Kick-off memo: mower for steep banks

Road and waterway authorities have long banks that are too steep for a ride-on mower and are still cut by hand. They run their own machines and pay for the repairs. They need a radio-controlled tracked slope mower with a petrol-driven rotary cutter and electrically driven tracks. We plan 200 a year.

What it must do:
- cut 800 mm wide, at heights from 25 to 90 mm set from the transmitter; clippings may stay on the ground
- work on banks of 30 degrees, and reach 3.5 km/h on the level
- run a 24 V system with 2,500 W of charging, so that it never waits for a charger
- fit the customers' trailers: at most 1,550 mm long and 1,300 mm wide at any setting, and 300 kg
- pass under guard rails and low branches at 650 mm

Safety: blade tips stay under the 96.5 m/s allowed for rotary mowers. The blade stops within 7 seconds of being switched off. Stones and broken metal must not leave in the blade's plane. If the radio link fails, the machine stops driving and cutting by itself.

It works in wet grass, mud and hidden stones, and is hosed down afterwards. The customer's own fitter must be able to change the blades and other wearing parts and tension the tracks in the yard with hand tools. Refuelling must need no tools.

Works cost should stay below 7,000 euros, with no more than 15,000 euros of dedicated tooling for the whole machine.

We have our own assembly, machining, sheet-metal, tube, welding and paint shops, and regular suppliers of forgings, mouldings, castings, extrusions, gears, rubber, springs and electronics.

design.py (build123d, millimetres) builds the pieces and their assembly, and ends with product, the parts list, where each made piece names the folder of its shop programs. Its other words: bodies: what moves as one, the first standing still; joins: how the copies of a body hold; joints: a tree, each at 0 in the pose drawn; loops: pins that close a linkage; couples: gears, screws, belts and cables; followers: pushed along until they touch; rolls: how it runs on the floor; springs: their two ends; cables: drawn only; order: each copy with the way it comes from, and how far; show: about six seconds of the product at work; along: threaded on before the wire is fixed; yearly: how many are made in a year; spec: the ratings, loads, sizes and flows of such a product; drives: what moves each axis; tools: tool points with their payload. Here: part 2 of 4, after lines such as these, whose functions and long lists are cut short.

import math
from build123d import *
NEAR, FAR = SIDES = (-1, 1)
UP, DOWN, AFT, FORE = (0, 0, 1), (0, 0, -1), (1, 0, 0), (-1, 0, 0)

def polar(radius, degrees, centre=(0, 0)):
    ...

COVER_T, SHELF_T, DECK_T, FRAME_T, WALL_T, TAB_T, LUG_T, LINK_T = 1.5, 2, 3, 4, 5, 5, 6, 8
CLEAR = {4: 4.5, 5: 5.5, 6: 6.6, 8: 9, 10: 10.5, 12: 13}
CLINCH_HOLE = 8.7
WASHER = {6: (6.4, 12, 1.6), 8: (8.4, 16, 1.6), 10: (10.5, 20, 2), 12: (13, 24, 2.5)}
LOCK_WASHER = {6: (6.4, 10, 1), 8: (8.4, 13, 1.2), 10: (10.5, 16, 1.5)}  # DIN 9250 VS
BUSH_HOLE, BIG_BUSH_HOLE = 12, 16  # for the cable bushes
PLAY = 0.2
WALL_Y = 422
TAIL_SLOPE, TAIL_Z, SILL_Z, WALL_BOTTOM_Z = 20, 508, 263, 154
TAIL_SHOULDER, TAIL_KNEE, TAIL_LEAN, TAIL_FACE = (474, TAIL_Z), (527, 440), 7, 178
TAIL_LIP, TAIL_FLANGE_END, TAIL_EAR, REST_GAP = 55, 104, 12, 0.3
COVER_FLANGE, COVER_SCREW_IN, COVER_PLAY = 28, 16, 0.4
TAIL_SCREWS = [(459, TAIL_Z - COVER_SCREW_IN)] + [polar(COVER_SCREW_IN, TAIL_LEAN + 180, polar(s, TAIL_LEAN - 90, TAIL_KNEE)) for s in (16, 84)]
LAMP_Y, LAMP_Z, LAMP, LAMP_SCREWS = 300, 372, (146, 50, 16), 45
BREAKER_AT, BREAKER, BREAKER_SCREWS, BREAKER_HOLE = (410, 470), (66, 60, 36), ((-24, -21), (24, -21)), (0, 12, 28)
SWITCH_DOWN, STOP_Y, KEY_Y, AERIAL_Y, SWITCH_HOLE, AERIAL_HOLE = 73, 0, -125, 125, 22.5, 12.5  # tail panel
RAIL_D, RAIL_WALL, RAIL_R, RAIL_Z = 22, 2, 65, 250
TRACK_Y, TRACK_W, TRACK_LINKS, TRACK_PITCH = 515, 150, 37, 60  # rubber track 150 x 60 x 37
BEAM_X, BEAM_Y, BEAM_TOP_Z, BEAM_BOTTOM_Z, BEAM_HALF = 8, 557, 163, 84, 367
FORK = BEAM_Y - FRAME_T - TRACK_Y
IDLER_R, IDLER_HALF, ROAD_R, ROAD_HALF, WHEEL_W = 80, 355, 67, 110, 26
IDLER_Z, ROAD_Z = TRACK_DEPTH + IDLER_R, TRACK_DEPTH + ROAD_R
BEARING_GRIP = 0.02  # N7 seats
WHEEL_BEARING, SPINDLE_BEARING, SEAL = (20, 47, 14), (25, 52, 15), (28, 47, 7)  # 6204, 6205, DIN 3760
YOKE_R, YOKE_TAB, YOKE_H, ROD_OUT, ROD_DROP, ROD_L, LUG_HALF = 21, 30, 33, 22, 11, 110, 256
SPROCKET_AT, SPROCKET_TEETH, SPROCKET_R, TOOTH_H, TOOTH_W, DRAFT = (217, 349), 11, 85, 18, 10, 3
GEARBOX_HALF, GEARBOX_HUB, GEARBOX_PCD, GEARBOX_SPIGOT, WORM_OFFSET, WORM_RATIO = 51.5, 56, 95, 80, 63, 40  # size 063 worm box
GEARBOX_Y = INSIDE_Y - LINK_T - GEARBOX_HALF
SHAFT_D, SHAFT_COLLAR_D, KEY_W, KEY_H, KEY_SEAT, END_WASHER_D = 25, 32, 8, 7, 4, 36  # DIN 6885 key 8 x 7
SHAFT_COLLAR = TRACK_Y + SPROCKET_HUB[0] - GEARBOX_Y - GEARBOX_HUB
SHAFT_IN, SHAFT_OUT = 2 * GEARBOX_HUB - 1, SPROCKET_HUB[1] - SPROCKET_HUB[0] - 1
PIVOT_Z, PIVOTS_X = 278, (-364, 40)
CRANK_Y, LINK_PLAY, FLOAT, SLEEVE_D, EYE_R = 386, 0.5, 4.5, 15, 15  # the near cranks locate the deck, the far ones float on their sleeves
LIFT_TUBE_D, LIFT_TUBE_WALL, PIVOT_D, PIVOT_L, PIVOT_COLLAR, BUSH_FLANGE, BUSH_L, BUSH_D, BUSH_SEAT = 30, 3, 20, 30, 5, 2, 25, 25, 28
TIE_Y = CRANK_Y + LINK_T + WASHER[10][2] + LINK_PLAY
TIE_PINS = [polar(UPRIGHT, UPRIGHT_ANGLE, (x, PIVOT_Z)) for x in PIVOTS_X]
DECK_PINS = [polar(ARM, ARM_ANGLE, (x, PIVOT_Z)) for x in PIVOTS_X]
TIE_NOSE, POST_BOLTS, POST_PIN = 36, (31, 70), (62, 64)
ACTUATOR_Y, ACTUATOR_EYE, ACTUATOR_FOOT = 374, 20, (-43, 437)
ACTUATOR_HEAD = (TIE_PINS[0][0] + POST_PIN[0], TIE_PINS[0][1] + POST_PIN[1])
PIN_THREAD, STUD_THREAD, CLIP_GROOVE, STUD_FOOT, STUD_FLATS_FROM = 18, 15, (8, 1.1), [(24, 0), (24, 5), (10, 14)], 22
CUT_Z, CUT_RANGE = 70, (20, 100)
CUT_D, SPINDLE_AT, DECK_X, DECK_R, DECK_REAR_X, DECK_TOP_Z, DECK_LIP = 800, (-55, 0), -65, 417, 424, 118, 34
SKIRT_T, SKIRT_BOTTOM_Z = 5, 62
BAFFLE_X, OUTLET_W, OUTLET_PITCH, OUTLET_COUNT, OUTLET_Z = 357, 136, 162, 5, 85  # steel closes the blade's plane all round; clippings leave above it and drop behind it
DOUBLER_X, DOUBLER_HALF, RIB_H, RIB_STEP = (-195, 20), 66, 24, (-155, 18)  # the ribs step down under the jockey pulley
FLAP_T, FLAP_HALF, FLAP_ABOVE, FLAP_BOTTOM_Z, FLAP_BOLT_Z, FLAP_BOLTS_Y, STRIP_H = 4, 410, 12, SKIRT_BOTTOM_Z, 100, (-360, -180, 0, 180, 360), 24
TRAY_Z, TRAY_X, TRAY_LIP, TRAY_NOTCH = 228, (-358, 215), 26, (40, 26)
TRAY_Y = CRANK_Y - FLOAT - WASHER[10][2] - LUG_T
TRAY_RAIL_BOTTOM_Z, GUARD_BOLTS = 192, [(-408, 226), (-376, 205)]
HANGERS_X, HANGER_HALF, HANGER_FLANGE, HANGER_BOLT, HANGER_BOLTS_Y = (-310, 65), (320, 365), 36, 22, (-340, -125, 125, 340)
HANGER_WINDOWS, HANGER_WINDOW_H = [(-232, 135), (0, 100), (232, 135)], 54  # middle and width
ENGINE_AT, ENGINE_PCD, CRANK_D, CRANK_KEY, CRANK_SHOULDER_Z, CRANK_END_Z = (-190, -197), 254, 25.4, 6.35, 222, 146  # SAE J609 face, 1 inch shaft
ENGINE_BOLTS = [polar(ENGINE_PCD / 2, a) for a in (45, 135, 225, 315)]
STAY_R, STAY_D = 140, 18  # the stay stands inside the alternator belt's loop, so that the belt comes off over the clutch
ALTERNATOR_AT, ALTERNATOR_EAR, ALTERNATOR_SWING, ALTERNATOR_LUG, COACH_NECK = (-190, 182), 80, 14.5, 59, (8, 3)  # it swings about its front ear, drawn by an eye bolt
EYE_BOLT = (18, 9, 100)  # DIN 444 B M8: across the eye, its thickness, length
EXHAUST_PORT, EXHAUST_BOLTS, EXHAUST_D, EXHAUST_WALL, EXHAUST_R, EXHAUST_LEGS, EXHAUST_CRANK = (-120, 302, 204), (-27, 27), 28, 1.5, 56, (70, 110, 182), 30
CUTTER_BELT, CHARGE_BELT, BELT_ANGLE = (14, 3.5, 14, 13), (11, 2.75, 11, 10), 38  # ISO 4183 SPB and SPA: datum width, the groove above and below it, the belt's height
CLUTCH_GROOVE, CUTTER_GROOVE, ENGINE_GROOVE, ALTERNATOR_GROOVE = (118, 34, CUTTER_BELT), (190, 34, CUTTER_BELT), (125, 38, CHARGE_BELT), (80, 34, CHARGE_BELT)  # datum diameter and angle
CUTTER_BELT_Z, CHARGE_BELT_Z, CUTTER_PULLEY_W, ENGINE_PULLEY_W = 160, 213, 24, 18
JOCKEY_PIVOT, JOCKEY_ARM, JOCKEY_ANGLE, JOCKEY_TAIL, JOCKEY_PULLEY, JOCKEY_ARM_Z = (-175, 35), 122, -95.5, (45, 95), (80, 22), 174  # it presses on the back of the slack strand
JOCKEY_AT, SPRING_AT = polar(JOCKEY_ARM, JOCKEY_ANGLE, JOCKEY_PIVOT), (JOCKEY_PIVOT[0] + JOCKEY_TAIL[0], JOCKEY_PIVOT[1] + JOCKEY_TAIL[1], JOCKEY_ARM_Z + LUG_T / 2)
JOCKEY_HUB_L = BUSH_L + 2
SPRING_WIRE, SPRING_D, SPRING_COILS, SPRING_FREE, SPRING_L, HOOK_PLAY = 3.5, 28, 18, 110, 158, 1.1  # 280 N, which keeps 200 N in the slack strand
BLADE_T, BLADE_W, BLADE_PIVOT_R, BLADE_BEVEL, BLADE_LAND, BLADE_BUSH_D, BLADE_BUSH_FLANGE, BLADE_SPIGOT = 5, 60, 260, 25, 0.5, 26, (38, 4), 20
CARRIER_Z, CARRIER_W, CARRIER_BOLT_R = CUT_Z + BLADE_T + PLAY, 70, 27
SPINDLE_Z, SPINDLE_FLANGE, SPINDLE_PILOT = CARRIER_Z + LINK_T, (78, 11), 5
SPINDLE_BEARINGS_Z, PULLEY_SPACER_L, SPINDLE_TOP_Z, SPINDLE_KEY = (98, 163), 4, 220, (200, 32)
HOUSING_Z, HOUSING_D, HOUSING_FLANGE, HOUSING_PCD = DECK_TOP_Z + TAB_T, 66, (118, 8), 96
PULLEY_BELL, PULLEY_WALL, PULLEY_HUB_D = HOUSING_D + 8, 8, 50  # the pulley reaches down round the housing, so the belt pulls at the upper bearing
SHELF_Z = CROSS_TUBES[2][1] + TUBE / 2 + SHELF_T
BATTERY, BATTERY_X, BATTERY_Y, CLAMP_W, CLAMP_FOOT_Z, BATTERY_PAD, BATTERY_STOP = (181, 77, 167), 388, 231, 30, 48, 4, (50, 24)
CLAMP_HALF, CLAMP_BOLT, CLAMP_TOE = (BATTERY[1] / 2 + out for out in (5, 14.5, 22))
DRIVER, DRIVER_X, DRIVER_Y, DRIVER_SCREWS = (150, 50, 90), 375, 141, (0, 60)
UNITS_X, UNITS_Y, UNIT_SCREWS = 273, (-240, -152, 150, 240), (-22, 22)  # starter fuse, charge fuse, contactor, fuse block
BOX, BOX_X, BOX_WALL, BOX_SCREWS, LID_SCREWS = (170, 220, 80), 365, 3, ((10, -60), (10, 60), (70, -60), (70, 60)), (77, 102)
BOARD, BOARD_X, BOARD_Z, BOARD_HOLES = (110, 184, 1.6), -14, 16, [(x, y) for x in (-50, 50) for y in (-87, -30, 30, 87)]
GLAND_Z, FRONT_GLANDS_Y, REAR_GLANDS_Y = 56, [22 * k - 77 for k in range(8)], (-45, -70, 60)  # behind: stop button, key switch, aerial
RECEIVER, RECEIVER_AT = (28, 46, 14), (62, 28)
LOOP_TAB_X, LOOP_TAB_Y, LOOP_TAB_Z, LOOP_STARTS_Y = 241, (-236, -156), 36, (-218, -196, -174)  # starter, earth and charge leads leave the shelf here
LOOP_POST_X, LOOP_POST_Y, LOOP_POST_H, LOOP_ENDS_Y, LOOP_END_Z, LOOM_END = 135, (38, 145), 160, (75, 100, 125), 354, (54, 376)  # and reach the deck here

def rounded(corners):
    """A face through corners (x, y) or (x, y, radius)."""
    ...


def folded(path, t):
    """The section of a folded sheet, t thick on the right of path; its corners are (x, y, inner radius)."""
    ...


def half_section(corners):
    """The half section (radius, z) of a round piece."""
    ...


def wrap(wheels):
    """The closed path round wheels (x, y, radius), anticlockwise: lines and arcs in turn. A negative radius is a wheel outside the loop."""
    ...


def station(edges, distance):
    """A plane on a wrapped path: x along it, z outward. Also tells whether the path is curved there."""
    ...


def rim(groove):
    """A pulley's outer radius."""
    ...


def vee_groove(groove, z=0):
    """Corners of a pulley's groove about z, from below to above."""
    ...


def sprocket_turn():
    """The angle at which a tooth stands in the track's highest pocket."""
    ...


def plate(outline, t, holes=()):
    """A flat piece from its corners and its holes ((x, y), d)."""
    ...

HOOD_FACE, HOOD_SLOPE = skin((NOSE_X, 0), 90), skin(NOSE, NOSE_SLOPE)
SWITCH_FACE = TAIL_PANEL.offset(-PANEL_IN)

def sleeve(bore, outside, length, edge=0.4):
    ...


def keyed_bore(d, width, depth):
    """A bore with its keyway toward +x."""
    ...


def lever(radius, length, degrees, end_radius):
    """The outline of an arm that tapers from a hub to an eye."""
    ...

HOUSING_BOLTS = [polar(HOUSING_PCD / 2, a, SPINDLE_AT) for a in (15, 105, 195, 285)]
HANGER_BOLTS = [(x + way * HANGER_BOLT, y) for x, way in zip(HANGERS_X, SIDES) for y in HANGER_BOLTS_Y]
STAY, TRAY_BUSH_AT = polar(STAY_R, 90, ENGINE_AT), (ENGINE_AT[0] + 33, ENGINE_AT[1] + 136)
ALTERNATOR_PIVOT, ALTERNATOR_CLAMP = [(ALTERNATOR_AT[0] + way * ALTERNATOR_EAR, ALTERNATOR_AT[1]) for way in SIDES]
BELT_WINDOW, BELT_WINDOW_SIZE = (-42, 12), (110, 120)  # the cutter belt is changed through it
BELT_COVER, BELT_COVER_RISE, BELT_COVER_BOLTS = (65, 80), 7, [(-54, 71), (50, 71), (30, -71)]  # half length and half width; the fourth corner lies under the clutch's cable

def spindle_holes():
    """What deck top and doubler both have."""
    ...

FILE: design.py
def make_deck_top():
    rear = DECK_REAR_X
    with BuildPart() as top:
        with BuildSketch():
            add(rounded([(DECK_X - DECK_R, -DECK_R, DECK_R), (rear - 1, -DECK_R), (rear - 1, DECK_R), (DECK_X - DECK_R, DECK_R, DECK_R)]))
            for at, d in spindle_holes():
                with Locations(at):
                    Circle(d / 2, mode=Mode.SUBTRACT)
        extrude(amount=-DECK_T)
        extrude(Plane.XZ * folded([(rear - 1, 0), (rear + 2 * DECK_T, 0, DECK_T), (rear + 2 * DECK_T, -DECK_LIP)], DECK_T), amount=DECK_R, both=True)
        with Locations(Plane.YZ.offset(rear + 2 * DECK_T)), Locations(*[(y, FLAP_BOLT_Z - DECK_TOP_Z) for y in FLAP_BOLTS_Y]):
            Hole(CLEAR[6] / 2, DECK_T)
    return top.part


def make_deck_skirt():
    leg = DECK_REAR_X - DECK_X
    with BuildPart() as skirt:
        with BuildSketch():
            SlotCenterPoint((leg, 0), (0, 0), 2 * DECK_R)
            SlotCenterPoint((leg, 0), (0, 0), 2 * (DECK_R - SKIRT_T), mode=Mode.SUBTRACT)
            Rectangle(2 * leg, 2 * leg, mode=Mode.INTERSECT)
        extrude(amount=DECK_TOP_Z - DECK_T - SKIRT_BOTTOM_Z)
    return skirt.part


def make_deck_baffle():
    half, top = DECK_R - SKIRT_T, DECK_TOP_Z - DECK_T
    middles = [(k - (OUTLET_COUNT - 1) / 2) * OUTLET_PITCH for k in range(OUTLET_COUNT)]
    outlets = [c for y in middles for c in ((y - OUTLET_W / 2, top), (y - OUTLET_W / 2, OUTLET_Z, 8), (y + OUTLET_W / 2, OUTLET_Z, 8), (y + OUTLET_W / 2, top))]
    return plate([(half, SKIRT_BOTTOM_Z), (-half, SKIRT_BOTTOM_Z), (-half, top), *outlets, (half, top)], FRAME_T)


def make_deck_doubler():
    (x0, x1), half = DOUBLER_X, DOUBLER_HALF
    return plate([(x0, -half, 6), (x1, -half, 6), (x1, half, 6), (x0, half, 6)], TAB_T, spindle_holes())


def make_deck_rib():
    (x0, x1), (step_x, low) = HANGERS_X, RIB_STEP
    return plate([(x0, 0), (x1, 0), (x1, RIB_H), (step_x + 20, RIB_H, 20), (step_x, low, 20), (x0, low)], LINK_T)


def make_deck_hanger():
    high, (foot, top), t = TRAY_Z - DECK_T - DECK_TOP_Z, HANGER_HALF, DECK_T
    with BuildPart() as hanger:
        extrude(Plane.XZ * folded([(0, high - 15), (0, high, t), (HANGER_FLANGE, high)], t), amount=top, both=True)
        with BuildSketch(Plane.YZ):
            add(rounded([(-foot, 0), (foot, 0), (top, high - 15), (-top, high - 15)]))
            for y, width in HANGER_WINDOWS:
                with Locations((y, high / 2 + 2)):
                    SlotOverall(width, HANGER_WINDOW_H, mode=Mode.SUBTRACT)
            with Locations(*[(side * SPRING_AT[1], SPRING_AT[2] - DECK_TOP_Z) for side in SIDES]):
                Circle(CLEAR[8] / 2, mode=Mode.SUBTRACT)
        extrude(amount=t)
        with Locations(*[(HANGER_BOLT, y, high) for y in HANGER_BOLTS_Y]):
            Hole(CLEAR[8] / 2, t)
    return hanger.part


def flap_sheet(below, above, t):
    return plate([(-FLAP_HALF, -below, 3), (FLAP_HALF, -below, 3), (FLAP_HALF, above, 3), (-FLAP_HALF, above, 3)], t, [((y, 0), CLEAR[6]) for y in FLAP_BOLTS_Y])


def make_debris_flap():
    return flap_sheet(FLAP_BOLT_Z - FLAP_BOTTOM_Z, FLAP_ABOVE, FLAP_T)


def make_flap_strip():
    return flap_sheet(STRIP_H / 2, STRIP_H / 2, DECK_T)


def make_engine_tray():
    (x0, x1), t, neck = TRAY_X, DECK_T, COACH_NECK[0] + 2 * PLAY
    with BuildPart() as tray:
        extrude(Plane.XZ * folded([(x0, -TRAY_LIP), (x0, 0, t), (x1, 0, t), (x1, -TRAY_LIP)], t), amount=TRAY_Y, both=True)
        with BuildSketch():
            with Locations(*[(x, side * TRAY_Y) for x, _ in DECK_PINS for side in SIDES]):
                RectangleRounded(TRAY_NOTCH[0], 2 * TRAY_NOTCH[1] + 30, 8)
            with Locations(*HANGER_BOLTS, STAY):
                Circle(CLEAR[8] / 2)
            with Locations(ENGINE_AT):
                Circle(62)
                with Locations(*ENGINE_BOLTS):
                    Circle(CLEAR[8] / 2)
            with Locations(TRAY_BUSH_AT):
                Circle(BUSH_HOLE / 2)
            with Locations(ALTERNATOR_PIVOT):
                Rectangle(neck, neck)
            for radius, width in ((ALTERNATOR_EAR, 2 * rim(ALTERNATOR_GROOVE) + 6), (2 * ALTERNATOR_EAR, neck)):
                SlotArc(Edge.make_three_point_arc(*[polar(radius, way * ALTERNATOR_SWING, ALTERNATOR_PIVOT) for way in (-1, 0, 1)]), width)
            with Locations(BELT_WINDOW):
                RectangleRounded(*BELT_WINDOW_SIZE, 20)
                with Locations(*BELT_COVER_BOLTS):
                    Circle(CLINCH_HOLE / 2)
        extrude(amount=-t, mode=Mode.SUBTRACT)
    return tray.part


def make_belt_cover():
    """Its middle is raised over the spindle's end bolt; the open ends are too low for a finger."""
    (half, end), t, high, middle = BELT_COVER, SHELF_T, SHELF_T + BELT_COVER_RISE, SPINDLE_AT[0] - BELT_WINDOW[0]
    with BuildPart() as cover:
        section = [(-half, t), (middle - 30, t, t), (middle - 18, high, t), (middle + 18, high, t), (middle + 30, t, t), (half, t)]
        extrude(Plane.XZ * folded(section, t), amount=end, both=True)
        with Locations(*[(x, y, t) for x, y in BELT_COVER_BOLTS]):
            Hole(CLEAR[6] / 2, t)
    return cover.part


def make_tray_rail():
    lugs = [c for x, z in DECK_PINS[::-1] for c in ((x + 26, TRAY_Z, 6), (x + 12, z + 15, 12), (x - 12, z + 15, 12), (x - 26, TRAY_Z, 6))]
    outline = [(-388, TRAY_RAIL_BOTTOM_Z, 10), (TRAY_X[1], TRAY_RAIL_BOTTOM_Z, 8), (TRAY_X[1], TRAY_Z), *lugs, (-385, TRAY_Z, 10), (-404, 240, 10), (-423, 240, 10), (-423, 216, 10)]
    return plate(outline, LUG_T, [(p, CLEAR[10]) for p in DECK_PINS] + [(p, CLEAR[8]) for p in GUARD_BOLTS])


def make_cable_post():
    (y0, y1), t = LOOP_POST_Y, SHELF_T
    with BuildPart() as angle:
        extrude(folded([(0, y0), (0, y1, t), (25, y1)], t), amount=LOOP_POST_H, dir=UP)
        with Locations(Plane.YZ.offset(t)):
            with Locations(*[(y, LOOP_END_Z - TRAY_Z) for y in LOOP_ENDS_Y]):
                Hole(BIG_BUSH_HOLE / 2, t)
            with Locations((LOOM_END[0], LOOM_END[1] - TRAY_Z)):
                Hole(BUSH_HOLE / 2, t)
    return angle.part


def make_spindle():
    r, (flange_d, flange_t), seat, top = SHAFT_D / 2, SPINDLE_FLANGE, SPINDLE_BEARINGS_Z[0] - SPINDLE_Z, SPINDLE_TOP_Z - 1 - SPINDLE_Z
    with BuildPart() as spindle:
        revolve(half_section([(0, -SPINDLE_PILOT), (r - 1, -SPINDLE_PILOT), (r, 1 - SPINDLE_PILOT), (r, 0), (flange_d / 2, 0), (flange_d / 2, flange_t), (15.5, flange_t), (15.5, seat), (r, seat), (r, top - 1), (r - 1, top), (0, top)]), Axis.Z)
        with Locations((0, 0, top)):
            Hole(10 / 2, 22)  # M10
        with Locations((-CARRIER_BOLT_R, 0, flange_t), (CARRIER_BOLT_R, 0, flange_t)):
            Hole(10 / 2, flange_t)  # M10
        with BuildSketch(Plane.YZ.offset(r - KEY_SEAT)), Locations((0, SPINDLE_KEY[0] - SPINDLE_Z)):
            SlotOverall(SPINDLE_KEY[1], KEY_W, rotation=90)
        extrude(amount=KEY_H, mode=Mode.SUBTRACT)
    return spindle.part


def make_spindle_housing():
    r, seat, (flange_d, flange_t) = HOUSING_D / 2, (SPINDLE_BEARING[1] - BEARING_GRIP) / 2, HOUSING_FLANGE
    low, inner_low, inner_high, high = (z - HOUSING_Z for z in (SPINDLE_BEARINGS_Z[0] - 1, SPINDLE_BEARINGS_Z[0] + SPINDLE_BEARING[2], SPINDLE_BEARINGS_Z[1], SPINDLE_BEARINGS_Z[1] + SPINDLE_BEARING[2] + 1))
    with BuildPart() as housing:
        revolve(half_section([(seat + 0.8, low), (r - 1, low), (r, low + 1), (r, 0), (flange_d / 2, 0), (flange_d / 2, flange_t), (r, flange_t), (r, high - 1), (r - 1, high), (seat + 0.8, high),
                              (seat, high - 0.8), (seat, inner_high), (seat - 3, inner_high), (seat - 3, inner_low), (seat, inner_low), (seat, low + 0.8)]), Axis.Z)
        with Locations(*[(x - SPINDLE_AT[0], y - SPINDLE_AT[1], flange_t) for x, y in HOUSING_BOLTS]):
            Hole(CLEAR[8] / 2, flange_t)
    return housing.part


def make_spindle_spacer():
    return sleeve(SHAFT_D + 0.1, 32, SPINDLE_BEARINGS_Z[1] - SPINDLE_BEARINGS_Z[0] - SPINDLE_BEARING[2])


def make_pulley_spacer():
    return sleeve(SHAFT_D + 0.1, 32, PULLEY_SPACER_L)


def make_cutter_pulley():
    r, half, bell, hub = rim(CUTTER_GROOVE), CUTTER_PULLEY_W / 2, PULLEY_BELL / 2, PULLEY_HUB_D / 2
    seat, high = SPINDLE_BEARINGS_Z[1] + SPINDLE_BEARING[2] + PULLEY_SPACER_L - CUTTER_BELT_Z, SPINDLE_TOP_Z - CUTTER_BELT_Z
    with BuildPart() as pulley:
        revolve(half_section([(0, seat), (bell, seat), (bell, -half), (r, -half), *vee_groove(CUTTER_GROOVE), (r, half), (bell + PULLEY_WALL, half), (bell + PULLEY_WALL, seat + PULLEY_WALL), (hub, seat + PULLEY_WALL), (hub, high), (0, high)]), Axis.Z)
        extrude(keyed_bore(SHAFT_D + 0.02, KEY_W, KEY_H - KEY_SEAT + 0.3), amount=high, mode=Mode.SUBTRACT)
    return pulley.part


def make_engine_pulley():
    r, half = rim(ENGINE_GROOVE), ENGINE_PULLEY_W / 2
    with BuildPart() as pulley:
        revolve(half_section([(0, -half), (r, -half), *vee_groove(ENGINE_GROOVE), (r, half), (0, half)]), Axis.Z)
        extrude(keyed_bore(CRANK_D + 0.02, CRANK_KEY, 3), amount=half, both=True, mode=Mode.SUBTRACT)
    return pulley.part


JOCKEY_TOP_Z = JOCKEY_ARM_Z + LUG_T
JOCKEY_SEAT_Z = JOCKEY_TOP_Z - JOCKEY_HUB_L - BUSH_FLANGE


def make_jockey_post():
    r, foot, seat, top = PIVOT_D / 2 - 0.12, LIFT_TUBE_D / 2, JOCKEY_SEAT_Z - HOUSING_Z, JOCKEY_TOP_Z + LINK_PLAY - HOUSING_Z
    with BuildPart() as pillar:
        revolve(half_section([(0, 0), (foot - 0.5, 0), (foot, 0.5), (foot, seat), (r, seat), (r, top - 0.8), (r - 0.8, top), (0, top)]), Axis.Z)
        Hole(CLEAR[10] / 2)
    return pillar.part


def make_jockey_hub():
    return sleeve(BUSH_D, LIFT_TUBE_D, JOCKEY_HUB_L, 0)


def make_jockey_arm():
    """One end carries the pulley; the spring hooks into the nose of the other."""
    (x, y), nose = JOCKEY_TAIL, 30
    with BuildPart() as arm:
        with BuildSketch():
            add([lever(22, JOCKEY_ARM, JOCKEY_ANGLE, EYE_R - 1), Face(Wire(wrap([(0, 0, 20), (x + nose, y, 10)])))])
            with Locations((x + nose / 2, y)):
                SlotCenterToCenter(nose, 16)
            for at, d in (((0, 0), LIFT_TUBE_D + 0.3), (polar(JOCKEY_ARM, JOCKEY_ANGLE), CLEAR[10]), (JOCKEY_TAIL, CLEAR[6])):
                with Locations(at):
                    Circle(d / 2, mode=Mode.SUBTRACT)
        extrude(amount=LUG_T)
    return arm.part


def make_jockey_spring():
    return sleeve(SPRING_D - 2 * SPRING_WIRE, SPRING_D, SPRING_L, 0)


def make_exhaust_flange():
    with BuildPart() as flange:
        with BuildSketch():
            SlotCenterToCenter(EXHAUST_BOLTS[1] - EXHAUST_BOLTS[0] - 18, EXHAUST_D + 12)
            Circle(EXHAUST_D / 2 + 0.2, mode=Mode.SUBTRACT)
            with Locations(*[(x, 0) for x in EXHAUST_BOLTS]):
                Circle(CLEAR[6] / 2, mode=Mode.SUBTRACT)
        extrude(amount=TAB_T)
    return flange.part


def make_tail_pipe():
    """From the silencer out through the far side plate's window, 170 above the track."""
    first, slant, last = EXHAUST_LEGS
    x, y = polar(slant, 90 + EXHAUST_CRANK, (0, first))
    with BuildPart() as pipe:
        with BuildLine() as path:
            FilletPolyline((0, 0), (0, first), (x, y), (x, y + last), radius=EXHAUST_R)
        with BuildSketch(Plane.XZ):
            Circle(EXHAUST_D / 2)
            Circle(EXHAUST_D / 2 - EXHAUST_WALL, mode=Mode.SUBTRACT)
        sweep(path=path.line)
    return pipe.part


def make_blade_carrier():
    end, half = BLADE_PIVOT_R + 28, CARRIER_W / 2
    holes = [((0, 0), SHAFT_D + 0.3)] + [((way * r, 0), d) for way in SIDES for r, d in ((CARRIER_BOLT_R, CLEAR[10]), (BLADE_PIVOT_R, BLADE_SPIGOT))]
    return plate([(-end, -26, 22), (0, -half - 6, 400), (end, -26, 22), (end, 26, 22), (0, half + 6, 400), (-end, 26, 22)], LINK_T, holes)


BLADE_TIP = CUT_D / 2 - BLADE_PIVOT_R


def blade_blank():
    """Its tip is an arc about the pivot, so that it stays within the cutting circle however it swings."""
    half = BLADE_W / 2
    with BuildPart() as blank:
        with BuildSketch():
            add(rounded([(-half, -half, 22), (2 * BLADE_TIP, -half), (2 * BLADE_TIP, half), (-half, half, 22)]))
            Circle(BLADE_TIP, mode=Mode.INTERSECT)
            Circle(BLADE_BUSH_D / 2 + 0.15, mode=Mode.SUBTRACT)
        extrude(amount=BLADE_T)
    return blank.part


def make_blade():
    half, run = BLADE_W / 2, (BLADE_T - BLADE_LAND) / math.tan(math.radians(BLADE_BEVEL))
    with BuildPart() as blade:
        add(blade_blank())
        for edge in SIDES:
            extrude(Plane.YZ * rounded([(edge * half, BLADE_LAND), (edge * half, BLADE_T), (edge * (half - run), BLADE_T)]), amount=BLADE_TIP, both=True, mode=Mode.SUBTRACT)
    return blade.part


def make_blade_bush():
    """Its spigot takes the blade's pull into the carrier; the screw only holds it there."""
    (flange_d, flange_t), r, spigot = BLADE_BUSH_FLANGE, BLADE_BUSH_D / 2, BLADE_SPIGOT / 2 - 0.05
    seat = flange_t + BLADE_T + 2 * PLAY
    top = seat + LINK_T - 0.5
    with BuildPart() as bush:
        revolve(half_section([(11.2, 0), (flange_d / 2 - 1, 0), (flange_d / 2, 1), (flange_d / 2, flange_t), (r, flange_t), (r, seat), (spigot, seat), (spigot, top - 0.6), (spigot - 0.6, top),
                              (CLEAR[10] / 2, top), (CLEAR[10] / 2, 11.2 - CLEAR[10] / 2)]), Axis.Z)
    return bush.part


def make_control_board():
    with BuildPart() as board:
        with BuildSketch():
            Rectangle(*BOARD[:2])
            with Locations(*BOARD_HOLES):
                Circle(3.2 / 2, mode=Mode.SUBTRACT)
        extrude(amount=BOARD[2])
    return board.part


# ================================================================ bought units
def block(x, y, z, radius=0):
    """A block between x, y and z limits, its upright edges rounded."""
    return Solid.extrude(Pos(0, 0, z[0]) * rounded([(x[0], y[0], radius), (x[1], y[0], radius), (x[1], y[1], radius), (x[0], y[1], radius)]), (0, 0, z[1] - z[0]))


def post(d, start, end):
    """A cylinder between two points."""
    way = Vector(end) - Vector(start)
    return Solid.make_cylinder(d / 2, way.length, Plane(start, z_dir=way))


def lathed(corners):
    return Solid.revolve(half_section(corners), 360, Axis.Z)


def unit(solids, hollows=()):
    with BuildPart() as whole:
        add(solids)
        if hollows:
            add(hollows, mode=Mode.SUBTRACT)
    return whole.part


def tapped(d, pitch, holes):
    return [{"male": False, "d": d, "pitch": pitch, "from": list(a), "to": list(b)} for a, b in holes]


def bores(d, holes):
    return [post(d, a, b) for a, b in holes]


GEARBOX_TAPS = [((*polar(GEARBOX_PCD / 2, a), side * GEARBOX_HALF), (*polar(GEARBOX_PCD / 2, a), side * (GEARBOX_HALF - 16))) for a in (45, 135, 225, 315) for side in SIDES]
MOTOR_X, MOTOR_D, MOTOR_PLUG = (95, 272), 100, (120, WORM_OFFSET + 57, 0)
on_worm = lambda d, x0, x1: post(d, (x0, WORM_OFFSET, 0), (x1, WORM_OFFSET, 0))
on_z = lambda d, z0, z1, x=0, y=0: post(d, (x, y, z0), (x, y, z1))


def make_gearbox():
    body = [on_z(142, -44, 44), block((-70, 70), (10, 100), (-40, 40), 14), on_z(112, -GEARBOX_HALF, GEARBOX_HALF), on_z(GEARBOX_SPIGOT, -GEARBOX_HALF - 3, GEARBOX_HALF + 3), on_worm(64, 60, 88), on_worm(MOTOR_D, 86, MOTOR_X[0])]
    fins = [block((-56, 56), (95, 105), (z - 2, z + 2)) for z in (-28, -14, 0, 14, 28)]
    return unit(body + fins, [on_z(45.1, -60, 60), on_z(104, -22, 22), on_worm(40, -40, 60), on_worm(19.1, -60, 100), *bores(8, GEARBOX_TAPS)])


def make_worm_wheel():
    hub = unit([on_z(45, -GEARBOX_HUB, GEARBOX_HUB), on_z(62, -21.8, 21.8), on_z(93, -13, 13)])
    return unit([hub], extrude(keyed_bore(SHAFT_D, KEY_W, KEY_H - KEY_SEAT + 0.3), amount=60, both=True).solids())


def make_track_motor():
    x0, x1 = MOTOR_X
    plug = block((x0 + 25, x0 + 85), (WORM_OFFSET + 38, MOTOR_PLUG[1] + 9), (-24, 24), 5)
    return unit([on_worm(MOTOR_D, x0, x0 + 14), on_worm(MOTOR_D - 6, x0, x1 - 48), on_worm(MOTOR_D, x1 - 56, x1 - 42), on_worm(84, x1 - 48, x1), plug], [on_worm(19.1, x0, x1 - 8), on_worm(57, x0 + 16, x1 - 60), on_worm(71, x1 - 34, x1 - 26)])


def make_motor_rotor():
    x0, x1 = MOTOR_X
    return unit([on_worm(19, -59.8, x1 - 8.2), on_worm(32, -28, 28), on_worm(56, x0 + 18, x1 - 62), on_worm(70, x1 - 33.5, x1 - 26.5)])


on_x = lambda d, x0, x1, y=0: post(d, (x0, y, 0), (x1, y, 0))
ACTUATOR_PLUG = (14, 40, 0)


def make_actuator_body():
    half = ACTUATOR_EYE / 2
    return unit([on_z(24, -half, half), block((0, 16), (-12, 12), (-half, half)), block((14, 50), (-22, 62), (-21, 21), 8), on_x(42, 45, 110), on_x(38, 45, 128, 41)], [on_z(10.2, -half, half), on_x(26.1, 52, 110), on_x(34, 95, 110)])


def make_actuator_tube():
    return unit([on_x(34, 95, 110), on_x(40, 110, 163)], [on_x(26.1, 95, 163)])


def make_actuator_rod():
    half = ACTUATOR_EYE / 2
    return unit([on_x(26, -128, -13), block((-14, 0), (-8, 8), (-half, half)), on_z(24, -half, half)], [on_z(10.2, -half, half), on_x(14, -128, -24)])


ENGINE_TAPS = [((*p, 0), (*p, 18)) for p in ENGINE_BOLTS]
STARTER_STUD, ENGINE_PLUG, ENGINE_EARTH = (129, 92, 126), (101, 48, 126), (36, 262, 152)


def make_engine_block():
    fins = [block((-66, 66), (y, y + 4), (24, 140), 1) for y in range(128, 228, 13)]
    feet = [on_z(34, 0, 20, *p) for p in ENGINE_BOLTS]
    case = [lathed([(0, 0), (124, 0), (124, 16), (112, 44), (112, 128), (96, 150), (0, 150)]), block((-48, 48), (80, 238), (38, 128), 10), block((-56, 56), (232, 272), (30, 134), 14), on_z(58, 40, 150, 100, 92), on_z(22, 40, 170, -100, -62)]
    case += [on_z(12, 130, ENGINE_EARTH[2], *ENGINE_EARTH[:2])]
    return unit(case + fins + feet, [on_z(35.1, 0, 150), on_z(150, 39.8, 110.2), post(90, (0, 0, 83), (0, 215, 83)) & block((-50, 50), (0, 215), (42, 124)), *bores(8, ENGINE_TAPS)])


def make_engine_shroud():
    cowl = [lathed([(0, 150), (150, 150), (150, 205), (128, 244), (92, 246), (88, 264), (72, 272), (0, 272)]), block((-70, 70), (100, 250), (140, 212), 26)]
    grille = [Rot(Z=15 * k) * block((78, 96), (-3, 3), (250, 262)) for k in range(24)]
    return unit(cowl, [on_z(224, 140, 150), on_z(60, 140, 150, 100, 92), on_z(24, 140, 170, -100, -62), on_z(230, 150, 222), *grille])


def make_fuel_tank():
    room = unit([block((53, 237), (-125, 92), (153, 259), 31)], [on_z(306, 140, 300)]).solids().sort_by(SortBy.VOLUME)[-1]
    shell = unit([block((50, 240), (-128, 95), (150, 262), 34), on_z(64, 262, 284, 195, -90)], [on_z(300, 140, 300), room])
    return shell.solids().sort_by(SortBy.VOLUME)[-1]


def make_air_filter():
    return unit([block((74, 158), (156, 276), (88, 214), 16), post(30, (80, 252, 108), (56, 252, 108))])


SILENCER_TAPS = [((EXHAUST_PORT[0] + x, *EXHAUST_PORT[1:]), (EXHAUST_PORT[0] + x, EXHAUST_PORT[1] - 14, EXHAUST_PORT[2])) for x in EXHAUST_BOLTS]


def make_silencer():
    x, y, z = EXHAUST_PORT
    body = [block((-160, -78), (150, 290), (135, 232), 22), post(34, (-56, 252, 84), (-95, 252, 84)), on_z(36, 66, 136, -97, 252), block((x - 38, x + 38), (272, y), (z - 18, z + 18))]
    return unit(body, [block((-157, -81), (153, 271), (138, 229), 19), post(24, (x, 265, z), EXHAUST_PORT), *bores(6, SILENCER_TAPS)])


CRANK_TAP = [((0, 0, CRANK_END_Z - TRAY_Z), (0, 0, CRANK_END_Z - TRAY_Z + 26))]
CRANK_KEY_Z = (CRANK_END_Z + 4, CRANK_SHOULDER_Z - 2)


def make_crankshaft():
    low, shoulder = CRANK_END_Z - TRAY_Z, CRANK_SHOULDER_Z - TRAY_Z
    seat = block((CRANK_D / 2 - 3.6, CRANK_D), (-CRANK_KEY / 2, CRANK_KEY / 2), (CRANK_KEY_Z[0] - TRAY_Z, CRANK_KEY_Z[1] - TRAY_Z))
    return unit([on_z(CRANK_D, low, shoulder), on_z(35, shoulder, 60), on_z(130, 40, 60), on_z(36, 60, 90, 0, 33), on_z(130, 90, 110), on_z(35, 90, 170), on_z(200, 162, 205)], [seat, *bores(10, CRANK_TAP)])


def make_crank_key():
    return block((0, CRANK_KEY), (-CRANK_KEY / 2, CRANK_KEY / 2), CRANK_KEY_Z)


CLUTCH_TOP_Z = CHARGE_BELT_Z - ENGINE_PULLEY_W / 2
CLUTCH_PLUG, CLUTCH_EAR_Z, STAY_END_Z = (33, 56, 197), (197, 201), 195


def make_clutch_rotor():
    r, half, z = rim(CLUTCH_GROOVE), CUTTER_PULLEY_W / 2, CUTTER_BELT_Z
    body = lathed([(0, CRANK_END_Z - 1), (20, CRANK_END_Z - 1), (20, z - half), (r, z - half), *vee_groove(CLUTCH_GROOVE, z), (r, z + half), (50, z + half), (50, 173), (68, 173), (68, 183), (20, 183), (20, 202), (24, 202), (24, CLUTCH_TOP_Z), (0, CLUTCH_TOP_Z)])
    return unit([body], extrude(keyed_bore(CRANK_D + 0.02, CRANK_KEY, 3), amount=CLUTCH_TOP_Z).solids())


def make_clutch_field():
    """Its slotted ear floats on the stay, which only keeps it from turning."""
    ear = block((-18, 18), (50, STAY_R + 22), CLUTCH_EAR_Z, 12)
    slot = block((-STAY_D / 2 - PLAY, STAY_D / 2 + PLAY), (STAY_R - 13, STAY_R + 13), (190, 205), STAY_D / 2)
    return unit([on_z(130, 183.2, 201.8), ear], [on_z(40.1, 180, 205), slot])


def make_clutch_stay():
    return sleeve(CLEAR[8], STAY_D, TRAY_Z - DECK_T - STAY_END_Z)


ALTERNATOR_EAR_T = ROD_OUT - EYE_BOLT[1] / 2
ALTERNATOR_STUDS = [(36, 20, 152), (36, -20, 152)]  # plus and earth


def make_alternator():
    body = [lathed([(0, 0), (58, 0), (66, 10), (66, 50), (62, 50), (62, 76), (66, 76), (66, 118), (56, 136), (0, 136)]), block((-94, 94), (-14, 14), (0, ALTERNATOR_EAR_T), 13), *[on_z(12, 130, z, x, y) for x, y, z in ALTERNATOR_STUDS]]
    vents = [Rot(Z=20 * k + 10) * block((56, 70), (-3, 3), (86, 112)) for k in range(18)]
    return unit(body, [on_z(17.1, 0, 124), on_z(92, 29.8, 96.2), *vents, *[on_z(8.4, 0, ALTERNATOR_EAR_T, way * ALTERNATOR_EAR) for way in SIDES]])


def make_alternator_rotor():
    r, z, half = rim(ALTERNATOR_GROOVE), CHARGE_BELT_Z - TRAY_Z, ENGINE_PULLEY_W / 2
    return unit([lathed([(0, z - half), (r, z - half), *vee_groove(ALTERNATOR_GROOVE, z), (r, z + half), (8.5, z + half), (8.5, 30), (45, 30), (45, 96), (8.5, 96), (8.5, 122), (0, 122)])])


def make_jockey_pulley():
    (d, width), hub = JOCKEY_PULLEY, 20
    half = [(hub + 0.05, 6), (hub + 4, 6), (hub + 4, 1.5), (d / 2 - 3, 1.5), (d / 2 - 3, width / 2), (d / 2, width / 2)]
    return unit([lathed(half + [(r, -z) for r, z in half[::-1]])])


def make_jockey_bearing():
    return unit([on_z(20, -CUTTER_PULLEY_W / 2, JOCKEY_ARM_Z - CUTTER_BELT_Z), on_z(40, -6, 6)], [on_z(CLEAR[10], -20, 20)])


def vee_belt(wheels, belt):
    """Its back is level with the pulleys' rims."""
    (width, above, _, high), edges = belt, wrap(wheels)
    wide, narrow = (width / 2 - 0.15 + rise * math.tan(math.radians(BELT_ANGLE / 2)) for rise in (above, above - high))
    with BuildPart() as loop:
        sweep(station(edges, 0)[0] * (Plane.YZ * rounded([(wide, 0), (-wide, 0), (-narrow, -high), (narrow, -high)])), Wire(edges))
    return loop.part


def make_cutter_belt():
    return vee_belt([(*ENGINE_AT, rim(CLUTCH_GROOVE)), (*SPINDLE_AT, rim(CUTTER_GROOVE)), (*JOCKEY_AT, -JOCKEY_PULLEY[0] / 2)], CUTTER_BELT)


def make_charge_belt():
    return vee_belt([(*ENGINE_AT, rim(ENGINE_GROOVE)), (*ALTERNATOR_AT, rim(ALTERNATOR_GROOVE))], CHARGE_BELT)


BATTERY_POSTS = [(way * 76, 27, BATTERY[2] + 8) for way in SIDES]


def make_battery():
    x, y, z = BATTERY[0] / 2, BATTERY[1] / 2, BATTERY[2]
    return unit([block((-x, x), (-y, y), (0, z), 4)] + [on_z(13, z, p[2], *p[:2]) for p in BATTERY_POSTS])


def make_battery_pad():
    """6 mm of foam, squeezed by a third under the clamp."""
    x, y = BATTERY[0] / 2 - 5, BATTERY[1] / 2 - 5
    return unit([block((-x, x), (-y, y), (-BATTERY_PAD, 0))])


DRIVER_TAPS = [((x, 0, 0), (x, 0, 12)) for x in DRIVER_SCREWS]
DRIVER_POSTS = {name: (x, 0, DRIVER[2] + 8) for name, x in (("plus", -60), ("minus", -25), ("motor", 20), ("signal", 55))}


def make_motor_driver():
    x, y, z = DRIVER[0] / 2, DRIVER[1] / 2, DRIVER[2]
    fins = [block((-x, x), (way * y - 5, way * y + 5), (h, h + 5)) for way in SIDES for h in range(10, z - 5, 10)]
    return unit([block((-x, x), (-y, y), (0, z), 3)] + [on_z(16, z, p[2], *p[:2]) for p in DRIVER_POSTS.values()], fins + bores(5, DRIVER_TAPS))


UNIT_TAPS = [((0, y, 0), (0, y, 12)) for y in UNIT_SCREWS]
CONTACTOR_POSTS, CONTACTOR_COIL, FUSE_POSTS = [(0, way * 13, 72) for way in SIDES], (-22, 0, 30), [(0, way * 22, 36) for way in SIDES]


def make_contactor():
    return unit([block((-20, 20), (-32, 32), (0, 14), 8), on_z(44, 14, 60)] + [on_z(10, 60, p[2], *p[:2]) for p in CONTACTOR_POSTS], bores(5, UNIT_TAPS))


def make_fuse_holder():
    return unit([block((-17, 17), (-38, 38), (0, 24), 6), block((-8, 8), (-12, 12), (24, 31), 2)] + [on_z(10, 24, p[2], *p[:2]) for p in FUSE_POSTS], bores(5, UNIT_TAPS))


FUSE_BLOCK_PLUS, MINUS_BAR, FUSE_BLOCK_PLUG = (0, -28, 40), [(10, 0, 40), (10, 26, 40)], (-20, 10, 15)


def make_fuse_block():
    fuses = [block((-17, -1), (y - 2.5, y + 2.5), (30, 42), 1) for y in (-6, 8, 22)]
    return unit([block((-20, 20), (-38, 38), (0, 30), 5), *fuses] + [on_z(10, 30, p[2], *p[:2]) for p in (FUSE_BLOCK_PLUS, *MINUS_BAR)], bores(5, UNIT_TAPS))


BOX_TAPS = [((x, y, 0), (x, y, 9)) for x, y in BOX_SCREWS]
BOARD_TAPS = [((BOARD_X + x, y, BOARD_Z), (BOARD_X + x, y, BOARD_Z - 7)) for x, y in BOARD_HOLES]

LID_TAPS = [((i * LID_SCREWS[0], j * LID_SCREWS[1], BOX[2]), (i * LID_SCREWS[0], j * LID_SCREWS[1], BOX[2] - 14)) for i in SIDES for j in SIDES]
GLAND_L = 14


def make_control_box():
    x, y, z, t = BOX[0] / 2, BOX[1] / 2, BOX[2], BOX_WALL
    glands = [((way * (x - t), at, GLAND_Z), (way * (x + GLAND_L), at, GLAND_Z)) for way, row in zip(SIDES, (FRONT_GLANDS_Y, REAR_GLANDS_Y)) for at in row]
    shell = unit([block((-x, x), (-y, y), (0, z), 8)], [block((t - x, x - t), (t - y, y - t), (t, z), 5)])
    bosses = [on_z(11, 1, 10.5, *p) for p in BOX_SCREWS] + [on_z(7, 1, BOARD_Z, *a[:2]) for a, _ in BOARD_TAPS] + [on_z(12, 1, z, *a[:2]) for a, _ in LID_TAPS]
    return unit([shell, *bosses, *bores(16, glands)], bores(8, glands) + bores(5, BOX_TAPS) + bores(3, BOARD_TAPS) + bores(4, LID_TAPS))


def make_box_lid():
    x, y = BOX[0] / 2, BOX[1] / 2
    return unit([block((-x, x), (-y, y), (0, 5), 8)], [on_z(CLEAR[4], 0, 5, *a[:2]) for a, _ in LID_TAPS])


def make_receiver():
    x, y, z = RECEIVER[0] / 2, RECEIVER[1] / 2, RECEIVER[2]
    return unit([block((-x, x), (-y, y), (0, z), 3)])


BREAKER_TAPS = [((*p, 0), (*p, 10)) for p in BREAKER_SCREWS]
BREAKER_LID_SCREWS, BREAKER_VENT = [(-28, way * 24, BREAKER[2] - 6) for way in SIDES], ((-14, 18), -42, 11)  # the vent's ends, and its middle


def make_breaker_box():
    x, y, z = BREAKER[0] / 2, BREAKER[1] / 2, BREAKER[2]
    body = [block((-x, x), (-y, y), (0, z - 12), 4), block((-x - 1, x + 1), (-y - 1, y + 1), (z - 14, z - 4), 4), block((10 - x, x - 3), (4 - y, y - 4), (z - 4, z), 3)]
    catch = block((x, x + 5), (-14, 14), (z - 16, z - 3), 2)
    seam = unit([block((-x - 2, x + 2), (-y - 2, y + 2), (z - 15.5, z - 14))], [block((1 - x, x - 1), (1 - y, y - 1), (0, z), 3), catch])
    sinks = [on_z(7, p[2], z, *p[:2]) for p in BREAKER_LID_SCREWS]
    return unit(body + [catch], [block((14 - x, x - 7), (8 - y, y - 8), (z - 8, z), 2), on_z(BREAKER_HOLE[2], 0, 12, *BREAKER_HOLE[:2]), *seam.solids(), *sinks, *bores(5, BREAKER_TAPS)])


def make_breaker_window():
    x, y, z = BREAKER[0] / 2, BREAKER[1] / 2, BREAKER[2]
    return unit([block((14 - x, x - 7), (8 - y, y - 8), (z - 8, z - 1), 2)])


def make_breaker_vent():
    (ends, y, z), top = BREAKER_VENT, -BREAKER[1] / 2
    return unit([post(14, (sum(ends) / 2, top, z), (sum(ends) / 2, top - 4, z)), block(ends, (y - 8, y + 9), (z - 10, z + 10), 4)])


def make_case_screw():
    """The head of a screw that comes with the breaker box."""
    return unit([lathed([(0, 0), (3, 0), (3, 1.2), (2, 2), (0, 2)])], [block((-3, 3), (-0.4, 0.4), (1, 2))])


LAMP_TAPS = [((0, way * LAMP_SCREWS, 0), (0, way * LAMP_SCREWS, 10)) for way in SIDES]


def make_lamp():
    y, x, z = LAMP[0] / 2, LAMP[1] / 2, LAMP[2]
    fins = [block((way * x - 3, way * x + 3), (at, at + 5), (0, z - 4)) for way in SIDES for at in range(-66, 66, 11)]
    return unit([block((-x, x), (-y, y), (0, z), 3)], [block((6 - x, x - 6), (7 - y, y - 7), (z - 3, z), 3), on_z(BUSH_HOLE + 1, 0, 2), *fins, *bores(5, LAMP_TAPS)])


def make_lamp_lens():
    y, x, z = LAMP[0] / 2, LAMP[1] / 2, LAMP[2]
    return unit([block((6 - x, x - 6), (7 - y, y - 7), (z - 3, z), 3)])


def cable_bush(hole, length, bore):
    return unit([on_z(hole + 4, 0, 2), on_z(hole, -length, 0)], [on_z(bore, -length, 2)])


def make_tube_plug():
    """Its three thin ribs bend over in the tube."""
    bore = RAIL_D - 2 * RAIL_WALL
    ribs = [on_z(bore + 0.8, z, z + 0.8) for z in (-12, -8, -4)]
    return unit([on_z(RAIL_D - 0.4, 0, 1.5), on_z(bore - 3, -12, 0), *ribs], [on_z(bore - 6, -12, 0)])


CLIP_AXIS = 5


def make_cable_clip():
    """Its cables run along x."""
    return unit([block((-10, 10), (-10, 10), (0, 1.5), 2), block((-4, 4), (-8.5, 8.5), (1.5, 2 * CLIP_AXIS))], [block((-4, 4), (-7, 7), (1.5, 2 * CLIP_AXIS - 1.5))])


SWITCH_DEPTH, CONTACT_BLOCK = 30, (30, 40, (-50, -16))  # IEC 60947-5-1 block with its rear cover, clipped on the stem


def make_stop_button():
    return unit([lathed([(0, -SWITCH_DEPTH), (9, -SWITCH_DEPTH), (9, -14), (11, -14), (11, 0), (15, 0), (15, 9), (9, 9), (9, 18), (20, 18), (20, 24), (12, 29), (0, 30)])])


def make_key_switch():
    return unit([lathed([(0, -SWITCH_DEPTH), (9, -SWITCH_DEPTH), (9, -14), (11, -14), (11, 0), (15, 0), (13, 8), (0, 8)]), block((-10, 10), (-2, 2), (8, 30), 1)])


def make_contact_block():
    high, wide, depth = CONTACT_BLOCK
    return unit([block((-high / 2, high / 2), (-wide / 2, wide / 2), depth, 3)], [on_z(18, -SWITCH_DEPTH, 0)])


def make_aerial():
    return unit([lathed([(0, -14), (6, -14), (6, 0), (17, 0), (15, 10), (7, 14), (6, 50), (0, 52)])])


def knob(d, high, stud):
    """A fluted thumb knob on an M6 stud."""
    flutes = [on_z(5, 4, high, *polar(d / 2 + 1.2, 45 * k)) for k in range(8)]
    return unit([lathed([(0, -stud), (3, -stud), (3, 0), (d / 2 - 2, 0), (d / 2, 4), (d / 2, high - 1.5), (d / 2 - 1.5, high), (0, high)])], flutes)


KNOB_STUD = 12


def make_knob():
    return knob(23, 21, KNOB_STUD)


# ================================================================ standard parts
HEX = {6: (10, 4, 5.2, 7), 8: (13, 5.3, 6.8, 9.2), 10: (16, 6.4, 8.4, 11.4), 12: (18, 7.5, 10.8, 14.4), 22: (27, 0, 5, 0)}  # flats, head, nut, locknut


def hexagon(flats, z0, z1):
    return Solid.extrude(Pos(0, 0, z0) * rounded([polar(flats / math.sqrt(3), 60 * k) for k in range(6)]), (0, 0, z1 - z0))


def hex_bolt(d, length):
    return unit([hexagon(HEX[d][0], 0, HEX[d][1]), on_z(d, -length, 0)])


def cap_screw(d, length):
    head, key = {4: (7, 3), 12: (18, 10)}[d]
    return unit([on_z(head, 0, d), on_z(d, -length, 0)], [hexagon(key, 0.45 * d, d)])


def button_screw(d, length):
    head, high, key = {3: (5.7, 1.65, 2), 5: (9.5, 2.75, 3), 6: (10.5, 3.3, 4), 8: (14, 4.4, 5)}[d]
    dome = [(head / 2, 0), (head / 2, 0.15 * high), (0.45 * head, 0.42 * high), (0.35 * head, 0.76 * high), (0.22 * head + 0.1, high), (0, high)]
    return unit([lathed([(0, -length), (d / 2, -length), (d / 2, 0), *dome])], [hexagon(key, 0.35 * high, high)])


def countersunk_screw(length):
    return unit([lathed([(0, -length), (5, -length), (5, -6.2), (11.2, 0), (0, 0)])], [hexagon(6, -4.4, 0)])


def coach_bolt(length):
    half, neck = COACH_NECK[0] / 2, COACH_NECK[1]
    return unit([lathed([(0, -length), (4, -length), (4, 0), (10, 0), (10, 1), (7, 3.4), (3, 4.5), (0, 4.5)]), block((-half, half), (-half, half), (0.2 - neck, 0))])


def eye_bolt():
    """The eye lies at the origin with its axis along y; the shank points to -z."""
    across, thick, length = EYE_BOLT
    return unit([post(across, (0, -thick / 2, 0), (0, thick / 2, 0)), on_z(8, -length, 0)], [post(8.2, (0, -thick, 0), (0, thick, 0))])


def nut(d, high=None):
    return unit([hexagon(HEX[d][0], 0, high or HEX[d][2])], [on_z(d, 0, 20)])


def locknut(d):
    flats, _, high, top = HEX[d]
    return unit([hexagon(flats, 0, high), on_z(0.92 * flats, high, top)], [on_z(d, 0, top)])


def dome_nut():
    return unit([hexagon(16, 0, 8), on_z(15.2, 8, 12.4), Pos(0, 0, 12.4) * Solid.make_sphere(7.6, angle1=0)], [on_z(10, 0, 12)])


def ring(bore, outside, high):
    return unit([on_z(outside, 0, high)], [on_z(bore, 0, high)])


def clinch_nut():
    return unit([on_z(11, 0, 4), on_z(CLINCH_HOLE, -0.9, 0)], [on_z(6, -1, 4)])


def e_clip():
    return unit([on_z(16, 0, 1)], [on_z(CLIP_GROOVE[0], 0, 1), block((0, 10), (-3.3, 3.3), (0, 1))])


def key(length):
    """DIN 6885 A, lying along z with its underside at x = 0."""
    with BuildPart() as bar:
        with BuildSketch(Plane.YZ):
            SlotOverall(length, KEY_W, rotation=90)
        extrude(amount=KEY_H)
    return bar.part


def bearing_rings(size):
    bore, outside, high = size
    return ring(bore, bore + 8.6, high), ring(bore + 8.7, outside, high)


# ================================================================ where the copies lie; near before far, nose before tail
FLIP = Rot(180, 0, 0)
FACES = (Location(), FLIP)


def facing(at, side, y, way=1, turn=0):
    """A place at (x, z), y from the middle on that side; its z points outward, or inward for way = -1."""
    return Plane((at[0], side * y, at[1]), x_dir=(polar(1, turn)[0], 0, polar(1, turn)[1]), z_dir=(0, side * way, 0)).location


def standing(side, y, t, at=(0, 0)):
    """For a plate drawn in the side view, from y to y + t on that side."""
    return Pos(at[0], side * (y + t / 2) + t / 2, at[1]) * Rot(90, 0, 0)


def across(x, side, y, z, t, way=1):
    """For a plate that stands across the machine, its x pointing outward, or inward for way = -1."""
    return Plane((x - side * way * t / 2, side * y, z), x_dir=(0, side * way, 0), z_dir=(side * way, 0, 0)).location


def lengthwise(x, y, z, way):
    return Plane((x, y, z), x_dir=(0, way, 0), z_dir=(way, 0, 0)).location


def on(places, z, turned=False):
    """The same places, z further along their axes."""
    return [place * Pos(0, 0, z) * FACES[turned] for place in places]


def both(spots, y, way=1):
    return [facing(at, side, y, way) for side in SIDES for at in spots]


def level(spots, z, turned=False):
    return [Pos(x, y, z) * FACES[turned] for x, y in spots]


W6, W8, W10, W12 = (WASHER[d][2] for d in (6, 8, 10, 12))
S6, S8, S10 = (LOCK_WASHER[d][2] for d in (6, 8, 10))
IDLERS_AT, ROAD_WHEELS_AT = [(BEAM_X + end * IDLER_HALF, IDLER_Z) for end in SIDES], [(BEAM_X + end * ROAD_HALF, ROAD_Z) for end in SIDES]
IDLERS, ROAD_WHEELS = both(IDLERS_AT, TRACK_Y), both(ROAD_WHEELS_AT, TRACK_Y)
WHEELS = IDLERS + ROAD_WHEELS
WHEEL_ENDS = [hub * face for hub in WHEELS for face in FACES]
AXLE_HEADS = on(IDLERS, FORK + FRAME_T + TAB_T) + on(ROAD_WHEELS, FORK + FRAME_T)
AXLE_TAILS = on(WHEELS, -FORK - FRAME_T, True)
CORNERS = [(side, end) for side in SIDES for end in SIDES]
ROD_Z = IDLER_Z - ROD_DROP
YOKES = [facing((BEAM_X + end * IDLER_HALF, IDLER_Z), side, BEAM_Y, turn=90 + 90 * end) for side, end in CORNERS]
RODS = [lengthwise(BEAM_X, side * (BEAM_Y + ROD_OUT), ROD_Z, end) for side, end in CORNERS]
LUG_FACES = [rod * Pos(0, 0, LUG_HALF) * face * Pos(0, 0, LUG_T / 2) for rod in RODS for face in FACES]
DRIVES = [facing(SPROCKET_AT, side, GEARBOX_Y + GEARBOX_HUB, turn=sprocket_turn()) for side in SIDES]
GEARBOXES = [standing(side, GEARBOX_Y, 0, SPROCKET_AT) for side in SIDES]
SHAFT_ENDS = [end for drive in DRIVES for end in (drive * Pos(0, 0, SHAFT_COLLAR + SHAFT_OUT + 1), drive * Pos(0, 0, -2 * GEARBOX_HUB) * FLIP)]
PIVOTS = [(x, PIVOT_Z) for x in PIVOTS_X]
TIE_JOINTS, DECK_JOINTS = both(TIE_PINS, TIE_Y - LINK_PLAY), both(DECK_PINS, CRANK_Y - LINK_PLAY)[:2] + both(DECK_PINS, CRANK_Y - FLOAT)[2:]
LINK_JOINTS = TIE_JOINTS + DECK_JOINTS
SLEEVE_ENDS = on(LINK_JOINTS[:6], LINK_T + 2 * LINK_PLAY) + on(LINK_JOINTS[6:], LINK_T + 2 * FLOAT)
POST_JOINTS = both([(TIE_PINS[0][0] + x, TIE_PINS[0][1]) for x in POST_BOLTS], TIE_Y + LINK_T)
ACTUATOR_WAY = (Vector(ACTUATOR_HEAD[0], 0, ACTUATOR_HEAD[1]) - Vector(ACTUATOR_FOOT[0], 0, ACTUATOR_FOOT[1])).normalized()
ACTUATORS = [Plane((ACTUATOR_FOOT[0], side * ACTUATOR_Y, ACTUATOR_FOOT[1]), x_dir=ACTUATOR_WAY, z_dir=(0, 1, 0)).location for side in SIDES]
ENGINE, ALTERNATOR, SPINDLE, JOCKEY = Pos(*ENGINE_AT, TRAY_Z), Pos(*ALTERNATOR_AT, TRAY_Z), Pos(*SPINDLE_AT, 0), Pos(*JOCKEY_PIVOT, 0)
EXHAUST = ENGINE * Plane(EXHAUST_PORT, x_dir=AFT, z_dir=(0, 1, 0)).location
BOLTED_ENDS = SHAFT_ENDS + [SPINDLE * Pos(0, 0, SPINDLE_TOP_Z), Pos(*ENGINE_AT, CRANK_END_Z - 1) * FLIP]
BLADES = [SPINDLE * Rot(Z=turn) * Pos(BLADE_PIVOT_R, 0, CUT_Z) for turn in (0, 180)]
CARRIER_BOLTS = level([(SPINDLE_AT[0] + way * CARRIER_BOLT_R, SPINDLE_AT[1]) for way in SIDES], CARRIER_Z, True)
END_WASHERS = BOLTED_ENDS + on(DECK_JOINTS[:2], -W10 - FRAME_T) + on(BLADES, SPINDLE_Z - CUT_Z) + [JOCKEY * Pos(0, 0, JOCKEY_TOP_Z + LINK_PLAY)]
UNDER_TRAY = level([(ENGINE_AT[0] + x, ENGINE_AT[1] + y) for x, y in ENGINE_BOLTS], TRAY_Z - DECK_T, True)
COVER_BOLTS = level([(BELT_WINDOW[0] + x, BELT_WINDOW[1] + y) for x, y in BELT_COVER_BOLTS], TRAY_Z)
SPRING_HOOKS = [(SPRING_AT[0] - HOOK_PLAY - along, *SPRING_AT[1:]) for along in (0, SPRING_L)]
SPRING_EYE = (SPRING_HOOKS[1][0] - HOOK_PLAY, *SPRING_AT[1:])
EYE_BOLTS = [lengthwise(*SPRING_EYE, 1), Pos(*ALTERNATOR_CLAMP, TRAY_Z + ROD_OUT) * Rot(90, 0, 0)]
ADJUSTERS = [lengthwise(HANGERS_X[0] - DECK_T, *SPRING_AT[1:], -1), EYE_BOLTS[1] * Pos(0, 0, -ALTERNATOR_LUG - LUG_T / 2) * FLIP]
ADJUSTERS += [Pos(*ALTERNATOR_PIVOT, TRAY_Z + ALTERNATOR_EAR_T), Pos(*ALTERNATOR_CLAMP, TRAY_Z + ALTERNATOR_EAR_T + EYE_BOLT[1])]
LIP_X = DECK_REAR_X + 2 * DECK_T
FLAP_BOLTS = [lengthwise(LIP_X, y, FLAP_BOLT_Z, 1) for y in FLAP_BOLTS_Y]
BATTERIES = [Pos(BATTERY_X, side * BATTERY_Y, SHELF_Z + BATTERY_PAD) * Rot(Z=90 - 90 * side) for side in SIDES]
CLAMP_BOLTS = level([(BATTERY_X, side * BATTERY_Y + end * CLAMP_BOLT) for side, end in CORNERS], SHELF_Z)
DRIVERS, CONTROL_BOX = [Pos(DRIVER_X, side * DRIVER_Y, SHELF_Z) for side in SIDES], Pos(BOX_X, 0, SHELF_Z)
(STARTER_FUSE, CHARGE_FUSE, CONTACTOR, FUSE_BLOCK), CONTROL_BOARD = [Pos(UNITS_X, y, SHELF_Z) for y in UNITS_Y], CONTROL_BOX * Pos(BOARD_X, 0, BOARD_Z)
RADIO, BREAKER_BOX = CONTROL_BOX * Pos(*RECEIVER_AT, BOX_WALL), facing(BREAKER_AT, NEAR, WALL_Y)
CASE_SCREWS = [Pos(p) for p in BREAKER_LID_SCREWS] + [lengthwise(x, *BREAKER_VENT[1:], way) for x, way in zip(BREAKER_VENT[0], SIDES)]
TAIL_RESTS = [((TAIL_SCREWS[0][0] - TAIL_EAR - REST_GAP, TAIL_Z - COVER_FLANGE - REST_GAP), 0),
              (polar(COVER_FLANGE + REST_GAP, TAIL_LEAN + 180, polar(TAIL_FLANGE_END + REST_GAP, TAIL_LEAN - 90, TAIL_KNEE)), TAIL_LEAN)]
LAMPS = [HOOD_FACE.location * Pos(LAMP_Z, side * LAMP_Y) for side in SIDES]
PANEL = [SWITCH_FACE.location * Pos(SWITCH_DOWN, y) for y in (STOP_Y, KEY_Y, AERIAL_Y)]
BUSHES = on(LAMPS, -COVER_T, True) + [Pos(*TRAY_BUSH_AT, TRAY_Z), lengthwise(LOOP_POST_X + SHELF_T, *LOOM_END, 1)]
LOOP_BUSHES = [lengthwise(LOOP_TAB_X, y, SHELF_Z + LOOP_TAB_Z, 1) for y in LOOP_STARTS_Y] + [lengthwise(LOOP_POST_X + SHELF_T, y, LOOP_END_Z, 1) for y in LOOP_ENDS_Y]
WALL_LOOM_Z = 487
